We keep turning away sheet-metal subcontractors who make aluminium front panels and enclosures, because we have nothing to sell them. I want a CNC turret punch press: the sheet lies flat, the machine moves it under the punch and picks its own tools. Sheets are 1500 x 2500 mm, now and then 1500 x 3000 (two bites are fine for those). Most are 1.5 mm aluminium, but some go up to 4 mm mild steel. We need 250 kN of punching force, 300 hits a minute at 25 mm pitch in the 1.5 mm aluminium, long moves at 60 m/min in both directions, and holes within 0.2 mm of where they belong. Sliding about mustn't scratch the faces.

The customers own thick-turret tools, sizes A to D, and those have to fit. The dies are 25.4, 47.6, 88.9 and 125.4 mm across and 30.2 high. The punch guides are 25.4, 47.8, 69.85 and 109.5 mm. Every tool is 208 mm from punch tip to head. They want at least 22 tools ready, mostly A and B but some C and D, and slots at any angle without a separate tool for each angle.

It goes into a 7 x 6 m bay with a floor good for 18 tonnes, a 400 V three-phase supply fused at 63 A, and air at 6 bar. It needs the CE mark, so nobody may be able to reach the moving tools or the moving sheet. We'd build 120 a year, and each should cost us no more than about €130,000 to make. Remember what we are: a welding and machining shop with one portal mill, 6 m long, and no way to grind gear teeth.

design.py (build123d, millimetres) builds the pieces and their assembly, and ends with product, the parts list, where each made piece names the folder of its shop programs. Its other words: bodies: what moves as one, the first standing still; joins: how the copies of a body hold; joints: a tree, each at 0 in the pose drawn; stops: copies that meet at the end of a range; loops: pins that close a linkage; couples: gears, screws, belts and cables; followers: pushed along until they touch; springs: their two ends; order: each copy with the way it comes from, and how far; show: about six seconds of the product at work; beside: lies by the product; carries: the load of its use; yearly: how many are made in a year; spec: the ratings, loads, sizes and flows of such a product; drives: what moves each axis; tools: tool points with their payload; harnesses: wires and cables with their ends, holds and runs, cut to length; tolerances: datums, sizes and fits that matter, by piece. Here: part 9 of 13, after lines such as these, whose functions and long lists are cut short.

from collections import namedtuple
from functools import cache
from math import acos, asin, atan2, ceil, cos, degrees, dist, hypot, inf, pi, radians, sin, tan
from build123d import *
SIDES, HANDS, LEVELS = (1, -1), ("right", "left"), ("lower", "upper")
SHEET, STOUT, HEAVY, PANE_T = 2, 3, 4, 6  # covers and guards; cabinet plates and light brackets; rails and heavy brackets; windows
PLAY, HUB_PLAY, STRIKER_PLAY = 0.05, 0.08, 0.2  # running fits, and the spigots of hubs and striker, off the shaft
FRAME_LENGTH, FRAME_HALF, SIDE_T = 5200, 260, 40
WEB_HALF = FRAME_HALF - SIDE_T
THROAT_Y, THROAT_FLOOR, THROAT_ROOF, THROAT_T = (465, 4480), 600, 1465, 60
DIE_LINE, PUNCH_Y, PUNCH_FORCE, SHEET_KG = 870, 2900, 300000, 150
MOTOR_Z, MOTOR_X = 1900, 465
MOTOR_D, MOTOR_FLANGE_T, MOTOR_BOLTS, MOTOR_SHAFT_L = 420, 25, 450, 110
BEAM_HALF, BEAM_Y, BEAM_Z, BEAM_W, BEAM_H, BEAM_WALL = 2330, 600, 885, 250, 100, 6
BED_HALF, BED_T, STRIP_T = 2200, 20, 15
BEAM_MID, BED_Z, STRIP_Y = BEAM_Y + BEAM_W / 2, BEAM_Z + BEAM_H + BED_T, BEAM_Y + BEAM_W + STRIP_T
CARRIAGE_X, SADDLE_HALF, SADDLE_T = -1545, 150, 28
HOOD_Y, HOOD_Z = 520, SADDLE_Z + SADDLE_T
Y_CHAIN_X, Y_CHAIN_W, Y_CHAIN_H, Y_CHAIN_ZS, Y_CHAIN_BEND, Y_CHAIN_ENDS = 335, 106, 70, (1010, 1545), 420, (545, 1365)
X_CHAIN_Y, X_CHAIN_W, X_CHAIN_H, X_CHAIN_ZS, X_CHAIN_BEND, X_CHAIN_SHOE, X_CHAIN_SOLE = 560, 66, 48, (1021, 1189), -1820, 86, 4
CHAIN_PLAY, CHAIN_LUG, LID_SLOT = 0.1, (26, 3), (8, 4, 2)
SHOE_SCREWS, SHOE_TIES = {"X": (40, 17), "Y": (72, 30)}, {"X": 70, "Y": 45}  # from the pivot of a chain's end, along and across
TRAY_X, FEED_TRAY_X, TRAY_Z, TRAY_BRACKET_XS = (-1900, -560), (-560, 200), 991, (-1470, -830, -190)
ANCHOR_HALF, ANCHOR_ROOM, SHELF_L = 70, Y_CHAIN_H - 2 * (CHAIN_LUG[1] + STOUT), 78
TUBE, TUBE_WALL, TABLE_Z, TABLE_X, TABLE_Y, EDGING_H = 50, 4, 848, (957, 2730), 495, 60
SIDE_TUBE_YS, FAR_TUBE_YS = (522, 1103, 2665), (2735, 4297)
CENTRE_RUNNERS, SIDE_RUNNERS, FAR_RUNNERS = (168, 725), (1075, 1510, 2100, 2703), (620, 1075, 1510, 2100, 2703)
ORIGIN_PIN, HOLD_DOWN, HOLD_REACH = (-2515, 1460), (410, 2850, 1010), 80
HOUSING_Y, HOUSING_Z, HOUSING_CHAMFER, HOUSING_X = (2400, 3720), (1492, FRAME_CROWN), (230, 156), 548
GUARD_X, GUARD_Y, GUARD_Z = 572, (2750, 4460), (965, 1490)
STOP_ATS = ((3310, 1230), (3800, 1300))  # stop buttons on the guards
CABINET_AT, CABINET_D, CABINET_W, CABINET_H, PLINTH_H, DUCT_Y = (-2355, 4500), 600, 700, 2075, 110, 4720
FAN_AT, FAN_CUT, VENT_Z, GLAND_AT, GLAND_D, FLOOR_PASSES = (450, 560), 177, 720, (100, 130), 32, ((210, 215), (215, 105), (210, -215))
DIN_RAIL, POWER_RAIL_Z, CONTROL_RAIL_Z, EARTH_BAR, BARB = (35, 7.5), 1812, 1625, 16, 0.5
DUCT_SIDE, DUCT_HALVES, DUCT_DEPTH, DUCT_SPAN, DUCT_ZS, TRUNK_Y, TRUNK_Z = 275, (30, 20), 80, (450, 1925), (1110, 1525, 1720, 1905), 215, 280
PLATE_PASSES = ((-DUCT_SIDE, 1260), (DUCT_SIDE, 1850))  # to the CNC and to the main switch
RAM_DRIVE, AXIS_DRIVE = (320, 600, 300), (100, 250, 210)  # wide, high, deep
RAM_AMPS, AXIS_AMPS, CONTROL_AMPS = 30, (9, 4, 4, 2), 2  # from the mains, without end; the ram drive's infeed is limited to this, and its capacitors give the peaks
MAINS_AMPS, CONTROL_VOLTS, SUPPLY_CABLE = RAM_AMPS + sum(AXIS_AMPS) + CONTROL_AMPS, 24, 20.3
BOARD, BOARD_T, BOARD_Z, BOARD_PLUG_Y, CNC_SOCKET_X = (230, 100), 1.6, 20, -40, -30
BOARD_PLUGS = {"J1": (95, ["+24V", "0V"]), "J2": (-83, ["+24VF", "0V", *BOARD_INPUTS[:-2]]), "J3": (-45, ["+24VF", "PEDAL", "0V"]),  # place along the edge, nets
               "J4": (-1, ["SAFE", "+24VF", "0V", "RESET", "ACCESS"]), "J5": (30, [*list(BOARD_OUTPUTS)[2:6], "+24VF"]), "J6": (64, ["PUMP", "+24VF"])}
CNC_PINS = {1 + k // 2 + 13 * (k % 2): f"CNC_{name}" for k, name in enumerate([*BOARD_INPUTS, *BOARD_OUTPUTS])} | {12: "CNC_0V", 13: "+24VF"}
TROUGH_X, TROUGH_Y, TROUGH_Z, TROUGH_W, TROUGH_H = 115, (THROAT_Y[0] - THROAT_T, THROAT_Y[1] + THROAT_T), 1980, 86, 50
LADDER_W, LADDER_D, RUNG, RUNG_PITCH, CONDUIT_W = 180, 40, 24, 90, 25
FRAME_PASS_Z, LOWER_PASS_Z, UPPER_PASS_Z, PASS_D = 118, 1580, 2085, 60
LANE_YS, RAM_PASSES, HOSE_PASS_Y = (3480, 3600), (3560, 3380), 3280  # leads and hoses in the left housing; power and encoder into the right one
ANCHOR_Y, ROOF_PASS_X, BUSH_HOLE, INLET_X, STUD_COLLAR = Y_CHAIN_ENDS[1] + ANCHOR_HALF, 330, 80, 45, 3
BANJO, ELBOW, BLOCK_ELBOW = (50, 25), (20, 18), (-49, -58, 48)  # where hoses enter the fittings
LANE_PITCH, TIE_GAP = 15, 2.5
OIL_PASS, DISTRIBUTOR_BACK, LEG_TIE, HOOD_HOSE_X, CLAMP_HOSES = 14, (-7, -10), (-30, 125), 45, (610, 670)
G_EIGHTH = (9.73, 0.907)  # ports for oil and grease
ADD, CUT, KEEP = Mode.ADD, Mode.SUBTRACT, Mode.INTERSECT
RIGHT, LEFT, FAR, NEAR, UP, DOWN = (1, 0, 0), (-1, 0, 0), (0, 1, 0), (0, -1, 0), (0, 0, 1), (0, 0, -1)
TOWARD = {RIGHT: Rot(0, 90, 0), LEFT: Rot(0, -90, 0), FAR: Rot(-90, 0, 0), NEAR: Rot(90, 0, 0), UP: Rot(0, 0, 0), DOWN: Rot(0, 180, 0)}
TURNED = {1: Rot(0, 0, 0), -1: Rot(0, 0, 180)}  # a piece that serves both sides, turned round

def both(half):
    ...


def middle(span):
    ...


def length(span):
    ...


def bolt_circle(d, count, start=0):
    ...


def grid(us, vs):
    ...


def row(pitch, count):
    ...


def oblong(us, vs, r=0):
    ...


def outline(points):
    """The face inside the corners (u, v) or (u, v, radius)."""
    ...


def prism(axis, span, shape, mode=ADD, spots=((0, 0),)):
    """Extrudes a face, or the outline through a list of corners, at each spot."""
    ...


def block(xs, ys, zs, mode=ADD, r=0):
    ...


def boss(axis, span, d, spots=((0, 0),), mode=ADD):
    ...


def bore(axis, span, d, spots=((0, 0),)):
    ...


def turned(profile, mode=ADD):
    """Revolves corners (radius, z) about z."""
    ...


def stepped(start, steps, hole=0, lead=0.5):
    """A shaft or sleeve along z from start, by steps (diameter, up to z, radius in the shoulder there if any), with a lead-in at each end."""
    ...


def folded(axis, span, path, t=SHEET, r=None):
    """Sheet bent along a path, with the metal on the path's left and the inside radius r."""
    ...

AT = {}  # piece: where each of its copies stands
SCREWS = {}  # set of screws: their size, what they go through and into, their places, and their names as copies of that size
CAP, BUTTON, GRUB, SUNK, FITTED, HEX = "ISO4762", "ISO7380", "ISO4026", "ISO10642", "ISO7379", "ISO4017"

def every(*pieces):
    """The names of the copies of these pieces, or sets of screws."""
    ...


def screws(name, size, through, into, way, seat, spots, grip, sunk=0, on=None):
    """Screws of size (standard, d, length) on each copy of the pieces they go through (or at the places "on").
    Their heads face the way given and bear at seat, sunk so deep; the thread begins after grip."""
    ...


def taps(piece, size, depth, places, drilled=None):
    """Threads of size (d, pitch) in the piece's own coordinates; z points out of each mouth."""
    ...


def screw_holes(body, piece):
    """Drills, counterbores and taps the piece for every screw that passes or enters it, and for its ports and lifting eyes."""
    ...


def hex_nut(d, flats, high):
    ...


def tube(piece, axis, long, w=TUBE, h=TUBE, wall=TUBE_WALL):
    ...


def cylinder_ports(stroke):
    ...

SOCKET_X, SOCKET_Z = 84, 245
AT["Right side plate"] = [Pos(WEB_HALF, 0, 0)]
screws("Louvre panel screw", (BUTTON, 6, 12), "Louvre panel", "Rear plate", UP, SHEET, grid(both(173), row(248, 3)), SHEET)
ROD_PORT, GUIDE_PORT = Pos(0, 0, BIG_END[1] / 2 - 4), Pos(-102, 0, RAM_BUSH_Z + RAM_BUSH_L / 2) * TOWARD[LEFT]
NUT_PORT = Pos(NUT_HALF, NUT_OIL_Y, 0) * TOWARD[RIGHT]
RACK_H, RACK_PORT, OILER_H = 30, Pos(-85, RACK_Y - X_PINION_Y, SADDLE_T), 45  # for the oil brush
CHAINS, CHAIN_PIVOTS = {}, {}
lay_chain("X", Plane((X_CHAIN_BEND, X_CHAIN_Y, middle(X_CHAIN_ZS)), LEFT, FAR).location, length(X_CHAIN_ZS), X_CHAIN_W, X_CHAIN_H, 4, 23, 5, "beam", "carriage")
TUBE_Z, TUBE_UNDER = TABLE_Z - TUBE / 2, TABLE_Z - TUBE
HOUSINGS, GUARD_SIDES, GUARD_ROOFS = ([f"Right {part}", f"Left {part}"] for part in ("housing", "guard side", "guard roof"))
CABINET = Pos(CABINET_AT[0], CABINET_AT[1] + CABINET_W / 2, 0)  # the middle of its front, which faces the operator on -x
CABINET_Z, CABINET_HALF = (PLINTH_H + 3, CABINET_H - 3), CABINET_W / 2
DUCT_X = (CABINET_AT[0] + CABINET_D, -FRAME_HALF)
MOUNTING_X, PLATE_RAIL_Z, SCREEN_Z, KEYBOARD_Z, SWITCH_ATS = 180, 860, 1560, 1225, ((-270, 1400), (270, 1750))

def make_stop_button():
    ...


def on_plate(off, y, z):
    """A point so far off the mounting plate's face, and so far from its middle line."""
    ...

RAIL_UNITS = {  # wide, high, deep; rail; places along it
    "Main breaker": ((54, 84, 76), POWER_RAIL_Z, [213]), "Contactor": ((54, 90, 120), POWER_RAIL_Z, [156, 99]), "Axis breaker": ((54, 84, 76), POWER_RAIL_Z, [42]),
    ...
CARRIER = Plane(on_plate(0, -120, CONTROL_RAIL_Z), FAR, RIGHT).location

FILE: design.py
def make_supply_gland():
    with BuildPart() as gland:
        turned([(0, -11), (GLAND_D / 2, -11), (GLAND_D / 2, 10), (19, 10), (19, 32, 8), (0, 32)])
        prism("z", (0, 6), bolt_circle(40 / cos(pi / 6), 6))
        bore("z", (-11, 32), SUPPLY_CABLE)
        bore("z", (-11, 15), 27)
    return gland.part


def make_gland_nut():
    return hex_nut(GLAND_D, 40, 6)


def make_foot_switch():
    with BuildPart() as switch:
        prism("y", both(115), [(-75, 0), (75, 0), (75, 135, 30), (-75, 135, 30)])
        prism("y", (-115, 110), [(-72, 8), (72, 8), (72, 132, 27), (-72, 132, 27)], CUT)
        prism("x", both(40), [(-85, 8), (110, 8), (110, 55), (50, 55), (-85, 30)])  # pedal
    return switch.part


SERVICES = {"Air unit": (2850, 2130), "Valve manifold": (3550, 2180), "Lubricator": (3140, 1885), "Sensor box": (3370, 1940)}  # on the frame, in the left housing
for unit, spot in SERVICES.items():
    AT[unit] = [Pos(-FRAME_HALF, *spot) * TURNED[-1]]
BOX_PORTS, VALVE_PORTS = grid(row(30, 3), range(-40, 111, 30)), grid((12, 28), range(-80, 17, 24))
CONDUIT = Pos(-235, FAR_TUBE_YS[1] + TUBE / 2, TUBE_UNDER - CONDUIT_W / 2) * Rot(0, 0, 142)  # y runs aslant under the left tables, toward the origin pin
CONDUIT_SPANS = {"Far conduit": (0, 2040), "Side conduit": (2080, 3280)}
for piece, span in CONDUIT_SPANS.items():
    AT[piece] = [CONDUIT * Pos(0, middle(span), 0)]
TROUGH_L = length(TROUGH_Y) / 3
AT["Cable trough"] = [Pos(TROUGH_X, k * TROUGH_L, TROUGH_Z) for k in range(3)]
AT["Long ladder"] = [Pos(WEB_HALF, DUCT_Y, 1150) * TURNED[-1], Pos(TROUGH_X, TROUGH_Y[0], 1360) * Rot(0, 0, -90)]  # far and rear column
AT["Short ladder"] = [Pos(-FRAME_HALF, middle(LANE_YS), 1830) * TURNED[-1], Pos(-125, THROAT_Y[1], 1030) * Rot(0, 0, -90)]  # left housing, throat
AT["Snap bush"] = [Pos(s * ROOF_PASS_X, middle(LANE_YS), THROAT_ROOF) for s in SIDES] + [CABINET * Pos(*spot, CABINET_Z[0]) for spot in FLOOR_PASSES]
AT["Earth stud"] = [Pos(WEB_HALF, DUCT_Y + 130, 800) * TOWARD[LEFT], Pos(240, BEAM_Y + 2, BED_Z - BED_T / 2) * TOWARD[NEAR],
                    CABINET * Pos(510, CABINET_HALF - SHEET, 385) * TOWARD[NEAR], AT["Cabinet door"][0] * Pos(-SHEET, 240, -710) * TOWARD[LEFT]]
AT["Air inlet"] = [Pos(-FRAME_HALF - INLET_X, HOUSING_Y[0], SERVICES["Air unit"][1]) * TOWARD[NEAR]]
AT["Stop button"] += [Pos(GUARD_X, *STOP_ATS[0]) * TOWARD[RIGHT]]
AT["Panel nut"] += [place * Pos(0, 0, -SHEET - 6) for place in (AT["Air inlet"][0], AT["Stop button"][2])]
AT["Stop box"] = [Pos(15 - SIDE_RUNNERS[-1], ORIGIN_PIN[1], TUBE_UNDER - 12)]  # at the loading edge
AT["Oil elbow"] = [AT["Connecting rod"][0] * ROD_PORT * Rot(0, 0, -90), AT["Ram guide"][0] * GUIDE_PORT * Rot(0, 0, 90), AT["Nut housing"][0] * NUT_PORT * Rot(0, 0, -90)]
AT["Rack oiler"] = [AT["Saddle"][0] * RACK_PORT]
# The clamps and the origin pin have a supply of their own, from ahead of the dump valve and through a check valve. So the pin stays up for loading
# while the other air is off. The clamps' valve is powered only to open them:
# they keep the sheet through a stop, an open door, and a loss of air or mains.
# The control raises the pin only while the air switch shows pressure, as it would otherwise draw on the air that holds the clamps.
CLAMP_SUPPLY, CHECK_VALVE_L, AIR_BRANCH = Pos(22, 90, -6) * TOWARD[FAR], 30, (20, -35, -40)
AT["Check valve"] = [AT["Valve manifold"][0] * CLAMP_SUPPLY]
taps("Valve manifold", G_EIGHTH, 8, [CLAMP_SUPPLY])
taps("Saddle", G_EIGHTH, 10, [RACK_PORT], SADDLE_T + 1)
AT["Oil distributor"], AT["Line clip"] = [Pos(445, BEAM_Y, BEAM_Z + 88)], [Pos(770, BEAM_Y, BEAM_Z + 86)]
screws("Service screw", (CAP, 6, 16), list(SERVICES)[:3], "Left side plate", RIGHT, 5, grid(both(105), [0]), 5)
screws("Sensor box screw", (CAP, 5, 20), "Sensor box", "Left side plate", RIGHT, 5, grid([0], both(140)), 5)
screws("Stop box screw", (CAP, 5, 10), "Stop box", "Origin plate", DOWN, -3, grid([0], both(44)), 3)
screws("Distributor screw", (CAP, 5, 20), "Oil distributor", "Crossbeam", NEAR, -14, [(8, -12)], 14)
screws("Line clip screw", (BUTTON, 4, 8), "Line clip", "Crossbeam", NEAR, -1.5, [(0, -12)], 1.5)


def make_air_unit():
    with BuildPart() as unit:
        block((0, 5), both(115), both(20))
        screw_holes(unit, "Air unit")
        block((5, 75), both(92), both(30), r=6)
        boss("z", (-150, 85), 54, [(42, 0)])  # bowl and regulator knob
        boss("z", (0, 60), 40, [(42, -60)])  # dump valve
        boss("z", (AIR_BRANCH[2], 0), 12, [AIR_BRANCH[:2]])  # push-in 6, for the clamps and the origin pin
        boss("x", (75, 100), 50)  # gauge
    return unit.part


def make_valve_manifold():
    with BuildPart() as manifold:
        block((0, 5), both(115), both(20))
        block((5, 35), both(90), both(40))
        screw_holes(manifold, "Valve manifold")
        prism("x", (35, 70), oblong(both(13), (-40, 80)), ADD, grid(row(40, 4), [0]))
        boss("z", (-50, -40), 13, VALVE_PORTS)  # push-in 8
    return manifold.part


def make_check_valve():
    with BuildPart() as valve:
        stepped(-6, [(G_EIGHTH[0], 0), (12, CHECK_VALVE_L)])
        prism("z", (0, 8), bolt_circle(14 / cos(pi / 6), 6))
    return valve.part


def make_lubricator():
    with BuildPart() as pump:
        block((0, 5), both(115), both(20))
        screw_holes(pump, "Lubricator")
        block((5, 135), both(85), (-140, 20), r=15)
        block((15, 95), both(70), (20, 95), r=8)
        boss("z", (20, 38), 34, [(115, 50)])  # filler
    return pump.part


def make_sensor_box():
    with BuildPart() as box:
        block((0, 5), both(15), both(150))
        screw_holes(box, "Sensor box")
        prism("x", (0, 27), oblong(both(45), both(130), 6))
        boss("x", (27, 30), 15, [*BOX_PORTS, (0, -72)])  # M12 female
        boss("x", (27, 30), 26, [(0, -108)])
    return box.part


def make_stop_box():
    button = make_stop_button()
    with BuildPart() as box:
        block(both(10), both(52), (-3, 0), r=5)
        screw_holes(box, "Stop box")
        prism("x", both(30), oblong(both(36), (-72, 0), 6))
        with Locations(Pos(-30, 0, -38) * TOWARD[LEFT]):
            add(button)
    return box.part


def make_air_inlet():
    with BuildPart() as inlet:
        stepped(-28, [(22, 0), (17, 14), (12, 22), (10, 26), (12, 30), (10, 36)])
        prism("z", (0, 8), bolt_circle(27 / cos(pi / 6), 6))
        bore("z", (-28, 36), 7.2)
    return inlet.part


def make_oil_elbow():
    with BuildPart() as elbow:
        stepped(-6, [(G_EIGHTH[0], 0), (12, ELBOW[1] + 6)])
        prism("z", (0, 5), bolt_circle(14 / cos(pi / 6), 6))
        boss("x", (0, ELBOW[0]), 10, [(0, ELBOW[1])])
    return elbow.part


def make_rack_oiler():
    """Its brush sweeps the upper ends of the rack's teeth beside the pinion, and the oil runs down their flanks."""
    tip = BED_Z + RACK_H + PLAY - HOOD_Z
    with BuildPart() as oiler:
        stepped(tip, [(8, tip + 14), (6, -6), (G_EIGHTH[0], 0), (11, OILER_H)])
        prism("z", (0, 8), bolt_circle(14 / cos(pi / 6), 6))
    return oiler.part


def make_oil_distributor():
    with BuildPart() as body:
        block(both(16), (-14, 0), (-20, 12))
        screw_holes(body, "Oil distributor")
        boss("y", (0, 10), OIL_PASS - 0.2, [DISTRIBUTOR_BACK])  # three outlets into the beam, which also keep it from turning
    return body.part


def make_line_clip():
    with BuildPart() as clip:
        boss("x", both(5), 11, [(-5.5, 0)])
        block(both(5), (-1.5, 0), (-17, 0))
        bore("x", both(5), 8, [(-5.5, 0)])
        screw_holes(clip, "Line clip")
    return clip.part


def make_cable_trough():
    with BuildPart() as trough:
        folded("y", (TROUGH_Y[0], TROUGH_Y[0] + TROUGH_L), [(-TROUGH_W / 2, TROUGH_H), (-TROUGH_W / 2, 0), (TROUGH_W / 2, 0), (TROUGH_W / 2, TROUGH_H)], STOUT)
        block(both(30), (ANCHOR_Y - 45, ANCHOR_Y + 43), (0, STOUT), CUT, r=10)  # down to the Y chain
        tie_slots("Cable trough")
    return trough.part


def ladder(rungs):
    """A channel whose legs are welded to a wall at x = 0; bundles are tied to its slotted rungs."""
    with BuildPart() as body:
        folded("z", both((RUNG_PITCH * (rungs - 1) + RUNG) / 2), [(0, -LADDER_W / 2), (LADDER_D, -LADDER_W / 2), (LADDER_D, LADDER_W / 2), (0, LADDER_W / 2)], STOUT)
        prism("x", (0, LADDER_D), oblong(both(LADDER_W / 2 - 16), both((RUNG_PITCH - RUNG) / 2), 6), CUT, grid([0], row(RUNG_PITCH, rungs - 1)))
        prism("x", (0, LADDER_D), oblong(both(6), both(4)), CUT, grid(row(18, 8), row(RUNG_PITCH, rungs)))
    return body.part


def make_long_ladder():
    return ladder(13)


def make_short_ladder():
    return ladder(5)


def make_far_conduit():
    return tube("Far conduit", "y", length(CONDUIT_SPANS["Far conduit"]), CONDUIT_W, CONDUIT_W, SHEET)


def make_side_conduit():
    return tube("Side conduit", "y", length(CONDUIT_SPANS["Side conduit"]), CONDUIT_W, CONDUIT_W, SHEET)


def make_snap_bush():
    r = BUSH_HOLE / 2
    with BuildPart() as bush:
        turned([(r - 1.6, -12), (r - 0.6, -12), (r + BARB, -STOUT), (r - 0.1, -STOUT), (r - 0.1, 0), (r + 4, 0), (r + 4, 2), (r - 1.6, 2, 1.5)])
    return bush.part


def make_earth_stud():
    with BuildPart() as stud:
        stepped(0, [(16, STUD_COLLAR), (6, 16)])
        prism("z", (STUD_COLLAR + 2, STUD_COLLAR + 7), bolt_circle(10 / cos(pi / 6), 6))
    return stud.part


# ---------------------------------------------------------------- Wiring, hoses and oil lines
# A run goes from an end or hold to the next, round the corners listed between them.
TIE_SLOTS, DUCT_GAPS = {}, set()  # where ties pass through each piece's sheet; where fingers are broken out of the wiring duct
PLUG_LENGTHS = {"M12": 40, "M23": 64, "heavy-duty": 60, "D-sub": 34, "RJ45": 22, "USB-A": 24, "pluggable": 10, "ferrule": 5, "ring": 11}
CORE_COLOURS = ["white", "brown", "green", "yellow", "grey", "pink", "blue", "red", "black", "violet"]
PHASES, WINDINGS, ENCODER, CONTROL = ["L1", "L2", "L3"], ["U", "V", "W"], ["+5V", "GND", "DATA+", "DATA-", "CLOCK+", "CLOCK-"], ["+24V", "0V"]


def point_on(place, x=0, y=0, z=0):
    return [round(v, 3) for v in (place * Pos(x, y, z)).position]


def way_on(place, way):
    return [round(b - a, 3) + 0 for a, b in zip(point_on(place), point_on(place, *way))]


def place_of(copy):
    piece, _, number = copy.rpartition("-")
    return AT[piece][int(number) - 1]


def end(name, copy, by, at, out, row=None, **more):
    """A plug, terminal, lead or fitting, in the coordinates of its copy."""
    place = place_of(copy)
    return {"name": name, "on": copy, "by": by, "at": point_on(place, *at), "out": way_on(place, out), **({"row": way_on(place, row)} if row else {}), **more}


def plug(name, copy, by, at, out, row=None, **more):
    """A plug that is put on once its cable has been drawn in."""
    return end(name, copy, by, at, out, row, fitted_in_place=True, keyed="marker sleeve", **more)


def fork(at, along):
    return {"at": list(at), "along": list(along)}


def tie(copy, at, along, sheet=None, wide=10, under=()):
    """A cable tie. If the way to a sheet is given, that gets a slot on each side of the bundle, and so do the copies under it."""
    for name in [copy, *under] if sheet else []:
        spot = place_of(name).inverse() * Plane(Vector(at), along, sheet).location
        slots = TIE_SLOTS.setdefault(name.rpartition("-")[0], [])
        slots += [slot for slot in (spot * Pos(0, y, 0) for y in both(wide / 2)) if all((slot.position - other.position).length > 5 for other in slots)]  # neighbours share one
    return {"tie": copy, **fork(at, along)}


def pad(copy, at, along):
    """A glued mount, where no tie goes round."""
    return {"by": "glue", "on": copy, **fork(at, along)}


def tie_slots(piece):
    add([Solid.extrude(outline(oblong(both(3), both(2))), (0, 0, 30)).moved(spot) for spot in TIE_SLOTS[piece]], mode=CUT)


def rung(copy, number, across, bundle):
    """A tie on a ladder's rung, counted up from the middle one."""
    return tie(copy, point_on(place_of(copy), LADDER_D + bundle / 2 + TIE_GAP, across, number * RUNG_PITCH), UP)


def free_length(start, corners, finish):
    """From behind one plug or hold to the next, with the corners rounded as far as their legs allow."""
    first, last = (Vector(node["at"]) + Vector(node.get("out", UP)) * PLUG_LENGTHS.get(node.get("by", "tie").split()[0], 0) for node in (start, finish))
    points = [first, *map(Vector, corners), last]
    legs = [b - a for a, b in zip(points, points[1:])]
    whole = sum(leg.length for leg in legs)
    for k, (before, after) in enumerate(zip(legs, legs[1:])):
        turn, reach = radians(before.get_angle(after)), min(before.length / (1 + (k > 0)), after.length / (1 + (k < len(legs) - 2)))
        whole -= reach * (2 - turn / tan(turn / 2)) if turn > 0.01 else 0
    return ceil(10 * whole) / 10


def run(*way, duct=None, spare=0, **how):
    """Runs that are dressed or lie in a duct take their length from their corners."""
    via, corners, start = [way[0]], [], way[0]
    for item in way[1:]:
        if isinstance(item, dict):
            via += [0 if duct or "dressed" in how else free_length(start, corners, item) + spare, *corners * ("chain" not in how), item]
            corners, start = [], item
        else:
            corners.append(list(item))
    return {"via": via, **({"in": duct} if duct else {}), **how}


def by_pin(nets):
    return (nets if isinstance(nets, dict) else dict(enumerate(nets, 1))).items()


def tagged(tag, nets):
    return [net if net == "PE" else f"{tag} {net}" for net in nets]


def cable(a, b, kind, d, nets, amps):
    """kind: the cores' section and the make; nets: from pin 1 on, or by pin."""
    cores = [[net, str(pin), str(pin), *(("green-yellow", 0) if net == "PE" else ("black" if "PE" in nets else CORE_COLOURS[k % 10], amps))] for k, (pin, net) in enumerate(by_pin(nets))]
    return {"kind": f"{len(cores)}x{kind} cable", "d": d, "from": a["name"], "to": b["name"], "cores": cores}


def line(a, b, kind, d):
    """A hose or a ready-made cable."""
    return {"kind": kind, "d": d, "from": a["name"], "to": b["name"]}


def wires(a, b, mm2, colour, nets, amps):
    return [[net, f"{a['name']}.{pin}", f"{b['name']}.{pin}", f"{mm2} mm2 {'green-yellow' if net == 'PE' else colour}", amps * (net != "PE")] for pin, net in by_pin(nets)]


def harness(name, runs, cables=(), singles=(), after="Foot switch-1"):
    nodes = list({id(item): item for one in runs for item in one["via"] if isinstance(item, dict)}.values())
    names = {id(node): node.get("name") or f"{'tie' if 'tie' in node else 'clamp' if 'by' in node else 'fork'} {k}" for k, node in enumerate(nodes)}
    return {"name": name, "after": after,
            "ends": {node["name"]: {word: value for word, value in node.items() if word != "name" and (word != "at" or "board" not in node)} for node in nodes if "name" in node},
            "holds": {names[id(node)]: node for node in nodes if "name" not in node},
            "runs": [one | {"via": [names.get(id(item), item) for item in one["via"]]} for one in runs], "cables": list(cables), "wires": list(singles)}


# In the cabinet
def terminals(name, copy, side, y=0, pitch=18, off=48, by="ferrule"):
    """A row of terminals, or a socket, on top of (1) or under (-1) a unit on the mounting plate."""
    piece = copy.rpartition("-")[0]
    high = {"Ram drive": RAM_DRIVE[1], "Axis drive": AXIS_DRIVE[1], "Earth bar": EARTH_BAR}.get(piece) or RAIL_UNITS[piece][0][1]
    spot = (name, copy, by, (off, y, side * high / 2), (0, 0, side), FAR)
    return end(*spot, pitch=pitch) if by == "ferrule" else plug(*spot)


def earth_terminal(name, side, y):
    return terminals(name, "Earth bar-1", side, y, off=EARTH_BAR / 2)


def earth_ring(name, number, out):
    return end(name, f"Earth stud-{number}", "ring M6", (0, 0, STUD_COLLAR), UP, UP) | {"out": list(out)}


def board_plug(ref):
    x, y = (BOARD_PLUGS[ref][0], BOARD_PLUG_Y) if ref in BOARD_PLUGS else (CNC_SOCKET_X, -BOARD_PLUG_Y)
    return {"name": ref, "board": "Interface board-1", "ref": ref, "at": point_on(CARRIER, x, y, DUCT_DEPTH - 4), "fitted_in_place": True, **({"keyed": "coding pins"} if ref in BOARD_PLUGS else {})}


def cnc_plug(name, by, y):
    return plug(name, "Control panel-1", by, (45, y, -210), DOWN, FAR)


def lane(number):
    """A place in a duct's section: off the plate, and off the duct's middle."""
    return 14 + 13 * (number // 3 % 5), 11 * (number % 3 - 1)


def to_duct(node, side, number):
    """The corners from a terminal along the nearest level duct to the upright one on that side."""
    (x, y, z), (off, aside), out = node["at"], lane(number), node.get("out", DOWN)
    if node.get("on") == "Control panel-1":
        level = PLATE_PASSES[0][1] + 2 * aside
        return [(x, y, level), (x, on_plate(0, aside - DUCT_SIDE, 0)[1], level), on_plate(off, aside - DUCT_SIDE, level)]
    level = min((duct for duct in DUCT_ZS if (duct - z) * out[2] > 0), key=lambda duct: abs(duct - z))
    DUCT_GAPS.update((y - on_plate(0, 0, 0)[1] + side * onward, level - out[2] * DUCT_HALVES[1]) for onward in (-4, 14))
    return [(x, y, z)] * ("board" in node) + [(x, y, level + aside), on_plate(off, side * DUCT_SIDE + aside, level + aside)]


def through_ducts(a, b, side, number):
    first, last = to_duct(a, side, number), to_duct(b, side, number)
    return run(a, *(first[:-1] + last[-2::-1] if first[-1] == last[-1] else first + last[::-1]), b, duct="Wiring duct-1")


AXES = ("Y", "X", "T", "C")  # the axis drives, in turn
SAFE_OFF = ["STO1", "STO2"]
# A key on each jog panel asks for access: the CNC ends its stroke, halts the axes and signals ACCESS, on which the safety relay takes the torque off.
RUN = ["RUN", "0V"]  # the relay's delayed make contact holds the dump valve open, and drops when all has stopped

UNLOCK = ["UNLOCK", "0V"]  # its delayed break contact then frees the guard locks, which stay locked without power
AMPS_24 = {"board": 2.6, "CNC": 2.5, "fan": 0.8, "Ram": 2.6, "Y": 0.6, "X": 0.6, "T": 0.6, "C": 1.4}  # the ram and C drives feed their brakes
MAINS_LINKS = {  # from, to, mm2, nets, amps
    "Breaker to K1": (terminals("Q1", "Main breaker-1", -1), terminals("K1", "Contactor-1", -1, off=56), 16, tagged("Q1", PHASES), MAINS_AMPS - CONTROL_AMPS),
    "K1 to K2": (terminals("K1", "Contactor-1", 1, off=56), terminals("K2", "Contactor-2", 1, off=56), 16, tagged("K1", PHASES), MAINS_AMPS - CONTROL_AMPS),
    "Ram drive mains": (terminals("K2", "Contactor-2", -1, off=54), terminals("drive", "Ram drive-1", 1, 100), 16, tagged("K2", PHASES), RAM_AMPS),
    "Axis breaker feed": (terminals("K2", "Contactor-2", -1, off=62), terminals("Q2", "Axis breaker-1", -1), 10, tagged("K2", PHASES), sum(AXIS_AMPS)),
    "Axis terminals feed": (terminals("Q2", "Axis breaker-1", 1), terminals("X1", "Power terminals-1", 1, 52, 6.5), 4, tagged("Q2", PHASES), sum(AXIS_AMPS)),
    "Control breaker feed": (terminals("Q1", "Main breaker-1", -1, off=40), terminals("Q3", "Control breaker-1", -1), 10, tagged("Q1", PHASES), CONTROL_AMPS),
    "24 V supply mains": (terminals("Q3", "Control breaker-1", 1), terminals("G1", "Power supply-1", 1, 10, 10), 1.5, tagged("Q3", PHASES), 0.6),
    "24 V supply earth": (terminals("X1", "Power terminals-1", 1, -55), terminals("G1", "Power supply-1", 1, -20), 2.5, ["PE"], 0),
    **{f"{axis} drive mains": (terminals("X1", "Power terminals-1", -1, y, 6.5), terminals("drive", f"Axis drive-{k + 1}", 1, 22, 10), 4, tagged("Q2", [*PHASES, "PE"]), amps)
       for k, (axis, y, amps) in enumerate(zip(AXES, row(26, 4), AXIS_AMPS))}}
CONTROL_LINKS = {
    "24 V": (terminals("G1", "Power supply-1", -1, 0, 10, 60), terminals("X2", "Control terminals-1", 1, -52, 5.2), 2.5, CONTROL, round(sum(AMPS_24.values()), 1)),
    "Board 24 V": (terminals("X2", "Control terminals-1", -1, -57, 5.2), board_plug("J1"), 1.5, CONTROL, AMPS_24["board"]),
    "CNC 24 V": (terminals("X2", "Control terminals-1", 1, -26, 5.2), cnc_plug("CNC", "pluggable 5.08 2", 150), 1.5, CONTROL, AMPS_24["CNC"]),
    "Relay supply, reset and access": (board_plug("J4"), terminals("K3", "Safety relay-1", -1, -10.5, 5, 70), 0.75, BOARD_PLUGS["J4"][1], 0.6),
    "Safe torque off": (terminals("K3", "Safety relay-1", 1, -11, 5), terminals("X2", "Control terminals-1", 1, 52, 5.2), 1, SAFE_OFF, 0.2),
    **{f"K{n} coil and feedback": (terminals("K3", "Safety relay-1", 1, y, 5, 70), terminals(f"K{n}", f"Contactor-{n}", -1, 0, 10, 70), 0.75, [f"K{n} COIL", "0V", f"CHECK{n - 1}", f"CHECK{n}"], 0.2)
       for n, y in ((1, -11), (2, 11))},
    **{f"{name} drive 24 V and safe torque off": (terminals("X2", "Control terminals-1", -1, y + 8, 5.2), terminals("drive", copy, 1, -25, by="pluggable 3.81 4"), 1, CONTROL + SAFE_OFF, AMPS_24[name])
       for name, copy, y in zip(("Ram", *AXES), ["Ram drive-1", *(f"Axis drive-{k + 1}" for k in range(4))], row(21, 5))}}
HARNESSES = [harness(name, [through_ducts(a, b, side, k + first)], singles=wires(a, b, mm2, colour, nets, amps))
             for links, side, first, colour in ((MAINS_LINKS, 1, 0, "black"), (CONTROL_LINKS, -1, 3, "blue")) for k, (name, (a, b, mm2, nets, amps)) in enumerate(links.items())]

def cabinet_harnesses():
    """Supply, earth, and what doesn't run from duct to duct."""
    def singles(name, a, corners, b, *wire, **how):
        return harness(name, [run(a, *corners, b, **how)], singles=wires(a, b, *wire)) | (early if a.get("on") in ("Switch block-1", "Stop button-1") else {})

    def ready_made(name, a, corners, b, kind, d, **how):
        return harness(name, [run(a, *corners, b, **how)], [line(a, b, kind, d)])

    duct, earth, behind, gland_off = "Wiring duct-1", ("green-yellow", ["PE"], 0), 58 - MOUNTING_X, GLAND_AT[0] - MOUNTING_X
    (signal_y, signal_z), (power_y, power_z) = PLATE_PASSES
    early = {"after": "Gland nut-1"}  # what lies behind the mounting plate is wired before that goes in
    works = {"name": "works", "by": "open", "at": list(on_plate(-MOUNTING_X - 20, GLAND_AT[1], 28)), "out": list(RIGHT)}
    switch = end("main switch", "Switch block-1", "ferrule", (-40, 0, -58), LEFT, FAR, pitch=16)
    gland = {"by": "Supply gland-1", **fork(point_on(AT["Supply gland"][0], z=24), UP)}
    pads = [pad("Cabinet shell-1", on_plate(behind, CABINET_HALF - SHEET - SUPPLY_CABLE / 2 - 1, z), UP) for z in (600, 950, 1300)]
    breaker = terminals("Q1", "Main breaker-1", 1)
    relay, feed = terminals("K3", "Safety relay-1", -1, 12, 5, 70), terminals("X2", "Control terminals-1", 1, 0, 5.2)
    strip, first_drive, bus = terminals("X1", "Power terminals-1", -1, 60), terminals("in", "Ram drive-1", 1, 50, off=60, by="RJ45"), cnc_plug("CNC", "RJ45", -165)
    cnc, pedal, socket = cnc_plug("CNC", "D-sub 25", -120), end("pedal", "Foot switch-1", "lead", (0, 115, 20), FAR), board_plug("J7")
    pedal_plug, pedal_tie = board_plug("J3"), tie("Mounting plate-1", on_plate(4, -TRUNK_Y - 40, TRUNK_Z), DOWN, LEFT)
    return [
        harness("Supply", [run(works, on_plate(gland_off, GLAND_AT[1], 28), gland, on_plate(gland_off, GLAND_AT[1], 270), (*pads[0]["at"][:2], 480), *pads,
                               (*pads[0]["at"][:2], 1400), (*switch["at"][:2], 1600), switch)], [cable(works, switch, "16", SUPPLY_CABLE, [*PHASES, "PE"], MAINS_AMPS)], **early),
        singles("Main switch to breaker", end("switch", "Switch block-1", "ferrule", (40, -8, -58), RIGHT, FAR, pitch=16),
                [on_plate(behind, power_y - 13, power_z), on_plate(45, power_y - 5, power_z), *to_duct(breaker, 1, 7)[::-1]], breaker, 16, "black", tagged("Q0", PHASES), MAINS_AMPS, duct=duct),
        singles("Main earth", end("switch", "Switch block-1", "ferrule", (40, 24, -58), RIGHT),
                [on_plate(behind, power_y + 19, power_z - 20), on_plate(-40, power_y + 8, power_z - 20), on_plate(70, power_y + 8, power_z - 20), on_plate(70, power_y + 8, 385), on_plate(70, 30, 385), on_plate(8, 30, 385)],
                earth_terminal("bar", 1, 60), 16, *earth, duct=duct),
        singles("Terminals' earth", strip, [*to_duct(strip, 1, 12), on_plate(66, power_y - 11, 395), on_plate(66, 10, 395), on_plate(8, 10, 395)], earth_terminal("bar", 1, 40), 10, *earth, duct=duct),
        singles("Ram drive earth", terminals("drive", "Ram drive-1", -1, -100, off=12), [on_plate(12, -30, 400), on_plate(8, -30, 375)], earth_terminal("bar", 1, 0), 10, *earth, dressed=True),
        singles("Cabinet earth", earth_terminal("bar", 1, -40), [on_plate(8, -70, 385), on_plate(90, -70, 385), on_plate(90, CABINET_HALF - 6, 385), pad("Cabinet shell-1", on_plate(130, CABINET_HALF - 6, 385), RIGHT)], earth_ring("wall", 3, LEFT), 10, *earth, dressed=True),
        singles("Door earth", earth_ring("wall", 3, DOWN), [on_plate(340, CABINET_HALF - 70, 230), on_plate(420, 250, 230)], earth_ring("door", 4, DOWN), 6, *earth),
        singles("Cabinet stop button", end("button", "Stop button-1", "ferrule", (0, 0, -40), DOWN, FAR, pitch=5),
                [on_plate(-80, SWITCH_ATS[0][0], SWITCH_ATS[0][1]), on_plate(-80, signal_y, signal_z + 35), on_plate(14, signal_y, signal_z + 35), *to_duct(relay, -1, 1)[::-1]],
                relay, 0.75, "blue", ["STOP A0", "STOP A1", "STOP B0", "STOP B1"], 0.05, duct=duct),
        singles("Cabinet fan", feed, [*to_duct(feed, 1, 14), on_plate(66, DUCT_SIDE + 11, FAN_AT[1])], end("fan", "Filter fan-1", "ferrule", (-80, 0, -64), LEFT, FAR, pitch=6), 1.5, "blue", CONTROL, AMPS_24["fan"], duct=duct),
        harness("CNC to board", [run(socket, on_plate(140, -150, 1665), on_plate(140, -265, 1665), on_plate(60, signal_y, 1570), on_plate(60, signal_y, signal_z - 20), on_plate(-135, signal_y, signal_z - 20),
                                     on_plate(-135, -120, signal_z - 20), cnc)], [cable(socket, cnc, "0.25 screened", 9.6, CNC_PINS, 0.02)]),
        ready_made("Drive bus from CNC", bus, to_duct(bus, -1, 13) + to_duct(first_drive, -1, 13)[::-1], first_drive, "Cat6", 6, duct=duct),
        *(ready_made(f"Drive bus {AXES[k + 1]} to {AXES[k]}", terminals("in", f"Axis drive-{k + 1}", 1, 20, off=160, by="RJ45"), [on_plate(160, y + dy, 1515) for dy in both(37.5)],
                     terminals("out", f"Axis drive-{k + 2}", 1, -20, off=160, by="RJ45"), "Cat6", 6) for k, y in enumerate(row(115, 3))),
        ready_made("Drive bus ram to C", terminals("in", "Axis drive-4", -1, 20, off=160, by="RJ45"), [], terminals("out", "Ram drive-1", 1, 122.5, off=160, by="RJ45"), "Cat6", 6),
        ready_made("Keyboard", end("keyboard", "Keyboard shelf-1", "lead", (0, 0, 0), RIGHT), [on_plate(-110, 0, KEYBOARD_Z)], end("CNC", "Control panel-1", "USB-A", (70, 0, -210), DOWN, FAR), "USB cable", 4),
        ready_made("Handwheel", end("handwheel", "Handwheel-1", "lead", (-16, 0, -120), DOWN), [on_plate(-196, -295, 800), on_plate(-220, -170, 800)],
                   end("shelf", "Keyboard shelf-1", "USB-A", (-40, -170, -25), DOWN, FAR), "USB cable", 5),
        harness("Foot switch", [run(pedal_plug, *to_duct(pedal_plug, -1, 0), on_plate(14, signal_y - 11, 380), on_plate(4, -TRUNK_Y - 40, TRUNK_Z + 30), pedal_tie, duct=duct),
                                run(pedal_tie, on_plate(20, -TRUNK_Y - 15, 120), on_plate(20, -TRUNK_Y - 15, 25), on_plate(-120, 85, 25), on_plate(-385, 85, 10), pedal)],
                [cable(pedal_plug, pedal, "0.5", 5.2, BOARD_PLUGS["J3"][1], 0.01)])]


# From the cabinet through the floor duct, up the far column and along the trough
def to_frame(plate_y, lane_y, bundles, **how):
    """From the foot of the mounting plate to the top of the far column. bundles: how thick it is at each of the five ties. Gives these ties and the runs."""
    foot, y, low = tie("Mounting plate-1", on_plate(bundles[0] / 2 + 1, plate_y, TRUNK_Z), DOWN, LEFT, bundles[0]), DUCT_Y + lane_y, bundles[0] / 2 + 12
    inside, rungs = fork((-WEB_HALF, y, FRAME_PASS_Z), RIGHT), [rung("Long ladder-1", number, -lane_y, bundle) for number, bundle in zip((-6, -2, 2, 4), bundles[1:])]
    return [foot, *rungs], [
        run(foot, (*foot["at"][:2], low), (DUCT_X[0] - 120, y, low), (-FRAME_HALF - 300, y, low), (-FRAME_HALF - 60, y, FRAME_PASS_Z), inside, duct="Floor duct-1"),
        run(inside, (rungs[0]["at"][0], y, FRAME_PASS_Z), rungs[0], cover=how.get("cover", "sleeve")), run(*rungs, **how)]


def into_trough(top, x, z):
    """The corners from the last tie in the far column to a lane of the trough."""
    return [(*top["at"][:2], 1555), (x, top["at"][1], 1730), (x, top["at"][1], z)]


def chain_ties(k, bundles):
    """The ties of lane k at the four ends of the energy chains: through the anchor's floor, and through each shoe and the sheet under it."""
    x, y = Y_CHAIN_X + k * LANE_PITCH, X_CHAIN_Y + (k - 1) * LANE_PITCH
    ties = [tie("Chain anchor-2", (x, Y_CHAIN_ENDS[1] + CHAIN_LUG[0] + 5, Y_CHAIN_ZS[1] - ANCHOR_ROOM / 2 + bundles[0] / 2 + TIE_GAP), NEAR, DOWN, LANE_PITCH)]
    for shoe, bundle in zip(("Y moving end", "X fixed end", "X moving end"), bundles[1:]):
        chain, spot = CHAINS[shoe[0]], point_on(AT[shoe][0], SHOE_TIES[shoe[0]])
        z = spot[2] - chain.high / 2 + chain.wall + bundle / 2 + TIE_GAP
        at, along = ((x, spot[1], z), NEAR) if shoe[0] == "Y" else ((spot[0], y, z), LEFT)
        ties.append(tie(f"{shoe}-1", at, along, DOWN, LANE_PITCH, under=every(*SCREWS[f"{shoe} screw"].into)))
    return ties


def chain_way(k, start, bundles):
    """Lane k (hoses, encoder, power) from a fork in the trough through the Y and the X chain. Gives the runs, the tie on the beam and the tie on the carriage."""
    anchor, beam, tray, carriage = chain_ties(k, bundles)
    x, y, turn, drop = beam["at"][0], tray["at"][1], ANCHOR_Y + (0, 6, 24)[k], start["at"][0]
    y_bend, x_bend = Y_CHAIN_BEND - length(Y_CHAIN_ZS) / 2, X_CHAIN_BEND - length(X_CHAIN_ZS) / 2
    entry = tie("Feed tray-1", (FEED_TRAY_X[1] - 30, y, TRAY_Z + SHEET + bundles[1] / 2 + 1), LEFT, DOWN, LANE_PITCH)
    return [run(start, (drop, turn, start["at"][2]), (drop, turn, Y_CHAIN_ZS[1]), (x, ANCHOR_Y + 60, Y_CHAIN_ZS[1] - 10), anchor, cover="spiral"),
            run(anchor, *((x, y_bend, node["at"][2]) for node in (anchor, beam)), beam, chain=True), run(beam, (x, y, entry["at"][2]), entry, tray),
            run(tray, *((x_bend, y, node["at"][2]) for node in (tray, carriage)), carriage, chain=True)], beam, carriage


def motor_plugs(k, what, by):
    """The power (0) or encoder (1) plugs of the four axis motors."""
    geared = ((SOCKET_X, (20, -20)[k], SOCKET_Z), DOWN)
    return [plug(f"{axis} {what}", f"{motor} motor case-1", by, *spot)
            for axis, motor, spot in zip(AXES, ("Y", "X", "Turret", "Index"), (((103, 22, (170, 215)[k]), FAR), geared, geared, geared))]


def axis_ways(k, motors, riser, trough, bundle, chain_bundles):
    """From the far column to the T and C motors, and from a fork in the trough on to the Y and X motors. Gives the runs and the tie on the beam."""
    (x, _, _), z = trough["at"], TROUGH_Z + STOUT + bundle + 1
    split, rear = fork((x, ANCHOR_Y + 170, z), NEAR), [rung("Long ladder-2", number, x - TROUGH_X, bundle) for number in (6, 1, -3)]
    chain, beam, carriage = chain_way(2 - k, split, chain_bundles)
    y_motor, x_motor = (motor["at"] for motor in motors[:2])
    return [*(run(riser, (*riser["at"][:2], riser["at"][2] + 110), (*motor["at"][:2], motor["at"][2] - 170), motor) for motor in motors[2:]),
            run(trough, split, (x, rear[0]["at"][1], z), rear[0], duct="Cable trough-1"), run(*rear, (*rear[2]["at"][:2], 1000), (*y_motor[:2], 880), motors[0]),
            *chain, run(carriage, (x_motor[0], *carriage["at"][1:]), (*x_motor[:2], carriage["at"][2]), motors[1])], beam


def ram_motor_plug(name, by, z, **more):
    return plug(name, "Ram motor case-1", by, (-MOTOR_D / 2 - 28, 60, z), FAR, UP, **more)


def ram_harness():
    """It lies apart from the other motors' cables, for its heat."""
    drive, motor, d = terminals("drive", "Ram drive-1", -1, 45, 20, 20), ram_motor_plug("motor", "heavy-duty", 160, amps=100), 24.5
    (foot, *_, top), runs = to_frame(115, 14, [d] * 5)
    x, z = TROUGH_X - TROUGH_W / 2 + STOUT + d / 2 + 1, TROUGH_Z + 25
    last = fork((x, RAM_PASSES[0] + 280, z), NEAR)
    return harness("Ram motor", [run(drive, foot), *runs, run(top, *into_trough(top, x, z), last, duct="Cable trough-1"),
                                 run(last, (x, RAM_PASSES[0], UPPER_PASS_Z), (motor["at"][0], RAM_PASSES[0], UPPER_PASS_Z), motor, cover="sleeve")],
                   [cable(drive, motor, "25 screened", d, tagged("RAM", [*WINDINGS, "PE"]), 70)])


def power_harness():
    motors = motor_plugs(0, "motor", "M23 6")
    drives = [terminals(f"{axis} drive", f"Axis drive-{k + 1}", -1, -25, off=64, by=f"Mega-Fit 2x{3 if axis == 'C' else 2}") for k, axis in enumerate(AXES)]
    brake, fan = ram_motor_plug("ram brake", "M12 4", 80), ram_motor_plug("ram fan", "M12 power 4", 105)
    brake_drive, breaker = terminals("brake output", "Ram drive-1", -1, 140, 6, 50), terminals("Q3", "Control breaker-1", 1, 0, 14, 53)
    bar, studs = [earth_terminal(f"{name} earth", 1, y) for name, y in (("frame", 20), ("beam", -20))], [earth_ring("frame", 1, DOWN), earth_ring("beam", 2, RIGHT)]
    gathered, ((foot, column, _, riser, top), runs) = fork(on_plate(40, DUCT_SIDE, 850), DOWN), to_frame(TRUNK_Y, 47, (26, 26, 25, 25, 21), cover="ties")
    x, z = TROUGH_X - 2, TROUGH_Z + 16
    trough, housing = fork((x, RAM_PASSES[0] + 240, z), NEAR), fork((MOTOR_X + 90, PUNCH_Y + 250, fan["at"][2]), NEAR)
    axes, beam = axis_ways(0, motors, riser, trough, 10, (12, 12, 8.5, 8.5))
    runs += [
        *(run(node, *to_duct(node, 1, 3 * k + 1), on_plate(lane(3 * k)[0], DUCT_SIDE, 1000), gathered, duct="Wiring duct-1") for k, node in enumerate([*drives, breaker])),
        run(gathered, on_plate(40, DUCT_SIDE, 440), (*foot["at"][:2], TRUNK_Z + 55), foot, duct="Wiring duct-1"), run(brake_drive, behind(brake_drive, 50), (*foot["at"][:2], TRUNK_Z + 45), foot),
        *(run(node, behind(node, 32), (foot["at"][0] + 35, node["at"][1], 385), (foot["at"][0] + 35, foot["at"][1], 385), (*foot["at"][:2], TRUNK_Z + 35), foot, dressed=True) for node in bar),
        run(column, (*column["at"][:2], 660), (135, DUCT_Y + 60, 700), (135, DUCT_Y + 130, 700), (WEB_HALF - 5, DUCT_Y + 130, 740), studs[0], dressed=True),
        run(top, *into_trough(top, x, z), trough, duct="Cable trough-1"),
        run(trough, (x, RAM_PASSES[0] - 30, UPPER_PASS_Z), (housing["at"][0], RAM_PASSES[0] - 30, UPPER_PASS_Z), housing, cover="ties"),
        *(run(housing, behind(node, 90), node) for node in (brake, fan)), *axes, run(beam, (beam["at"][0], BEAM_Y - 4, BED_Z - BED_T / 2), studs[1], dressed=True)]
    kinds = (("2.5 screened", 10.1, 11), ("1.5 screened chain", 8.5, 5), ("1.5 screened", 8.5, 5), ("1.5 screened", 10, 3))
    cables = [cable(brake_drive, brake, "0.75", 5.6, ["RAM BRAKE+", "RAM BRAKE-"], 2), cable(breaker, fan, "1", 7, tagged("Q3", [*PHASES, "PE"]), 0.5),
              *(cable(a, b, kind, d, tagged(axis, [*WINDINGS, "PE", *["BRAKE+", "BRAKE-"] * (axis == "C")]), amps) for axis, a, b, (kind, d, amps) in zip(AXES, drives, motors, kinds))]
    return harness("Motors and earth", runs, cables, [wire for a, b, mm2 in zip(bar, studs, (16, 6)) for wire in wires(a, b, mm2, "green-yellow", ["PE"], 0)])


def cylinder_lead(name, copy, stroke):
    return end(name, copy, "lead", (42, 0, -stroke - 45), DOWN)


def cylinder_port(name, copy, stroke, k):
    y, z = cylinder_ports(stroke)[k]
    return end(name, copy, "fitting", (BANJO[0], y, z - BANJO[1]), DOWN)


def under_roof(side, x, y, bundle):
    return tie(f"{GUARD_ROOFS[side < 0]}-1", (side * x, y, THROAT_ROOF - SHEET - bundle / 2 - TIE_GAP), FAR, UP, bundle + 4)


def behind(node, by):
    """A corner so far out from an end."""
    return [at + by * out for at, out in zip(node["at"], node["out"])]


def guard_way(k, ladder_tie, bundles):
    """For leads (0) or hoses (1), from the left housing into both guards and on to the far wall. Gives the runs, and the holds at which they branch:
    in the right side plate, under each roof's bush, along each roof, and down the far wall."""
    y, x, (near, far), wall = middle(LANE_YS) + (-16, 14)[k], (470, 420)[k], bundles, ladder_tie["at"][0]
    across = fork((FRAME_HALF - 20, LANE_YS[k], LOWER_PASS_Z), RIGHT)
    drops = [fork((s * ROOF_PASS_X, y, THROAT_ROOF - 15), DOWN) for s in SIDES]
    roofs = [[under_roof(s, x, 3340, near), under_roof(s, x, 3000, near)] for s in SIDES]
    back = [under_roof(-1, (350, 305)[k], at, far) for at in (3850, 4250)]
    down = [rung("Short ladder-2", number, (-54, -27)[k], far - less) for number, less in ((1, 0), (-2, 4 * k))]
    corner = (ROOF_PASS_X, LANE_YS[k], LOWER_PASS_Z)
    ways = ([across["at"], corner] if k else [across, corner, drops[0]], [(-ROOF_PASS_X, y, THROAT_ROOF + 50), drops[1]])
    runs = [*(run(ladder_tie, (wall, LANE_YS[k], LOWER_PASS_Z), *way, (s * ROOF_PASS_X, y, THROAT_ROOF - 80), (s * x, 3410, THROAT_ROOF - 20), *roof) for s, way, roof in zip(SIDES, ways, roofs)),
            run(drops[1], (-ROOF_PASS_X, y, THROAT_ROOF - 90), (back[0]["at"][0], 3750, THROAT_ROOF - 20), *back, (back[1]["at"][0], 4400, THROAT_ROOF - 20), (*down[0]["at"][:2], 1250), *down)]
    return [one | {"cover": "ties"} for one in runs], across, drops, roofs, down


def to_hold_down(k, hold, nodes, aside, bundle):
    """From the guard's roof down the bracket's upright, and on to its cylinder."""
    mount = pad(f"Hold-down bracket-{k + 1}", point_on(AT["Hold-down bracket"][k], bundle / 2 + 1 - HOLD_REACH, SIDES[k] * aside, 275), DOWN)
    (x, y, z), roof = mount["at"], hold["at"]
    return [run(hold, (roof[0], roof[1] - 60, roof[2]), (x, y, z + 80), mount), *(run(mount, (x, y, z - 45), (*node["at"][:2], z - 110), node) for node in nodes)]


def to_cylinder(hold, node):
    """From the far wall to a shot pin's cylinder."""
    return run(hold, (*hold["at"][:2], node["at"][2]), (node["at"][0], 4330, node["at"][2]), node)


def to_origin(k, hold, node, *more):
    """Through the conduits to the origin pin's cylinder, and from their mouth to what else lies there."""
    mouths, low = [point_on(CONDUIT, (5, -5)[k], y) for y in (-40, CONDUIT_SPANS["Side conduit"][1] + 40)], (625, 665)[k]
    way, rest = [hold, (*hold["at"][:2], CONDUIT.position.Z), mouths[0]], [(node["at"][0] + 80, node["at"][1] + 100, low), (*node["at"][:2], low), node]
    if not more:
        return [run(*way, mouths[1], *rest, duct="Far conduit-1")]
    split = fork(mouths[1], way_on(CONDUIT, FAR))
    return [run(*way, split, duct="Far conduit-1"), run(split, *rest), *(run(split, behind(other, 140), other) for other in more)]
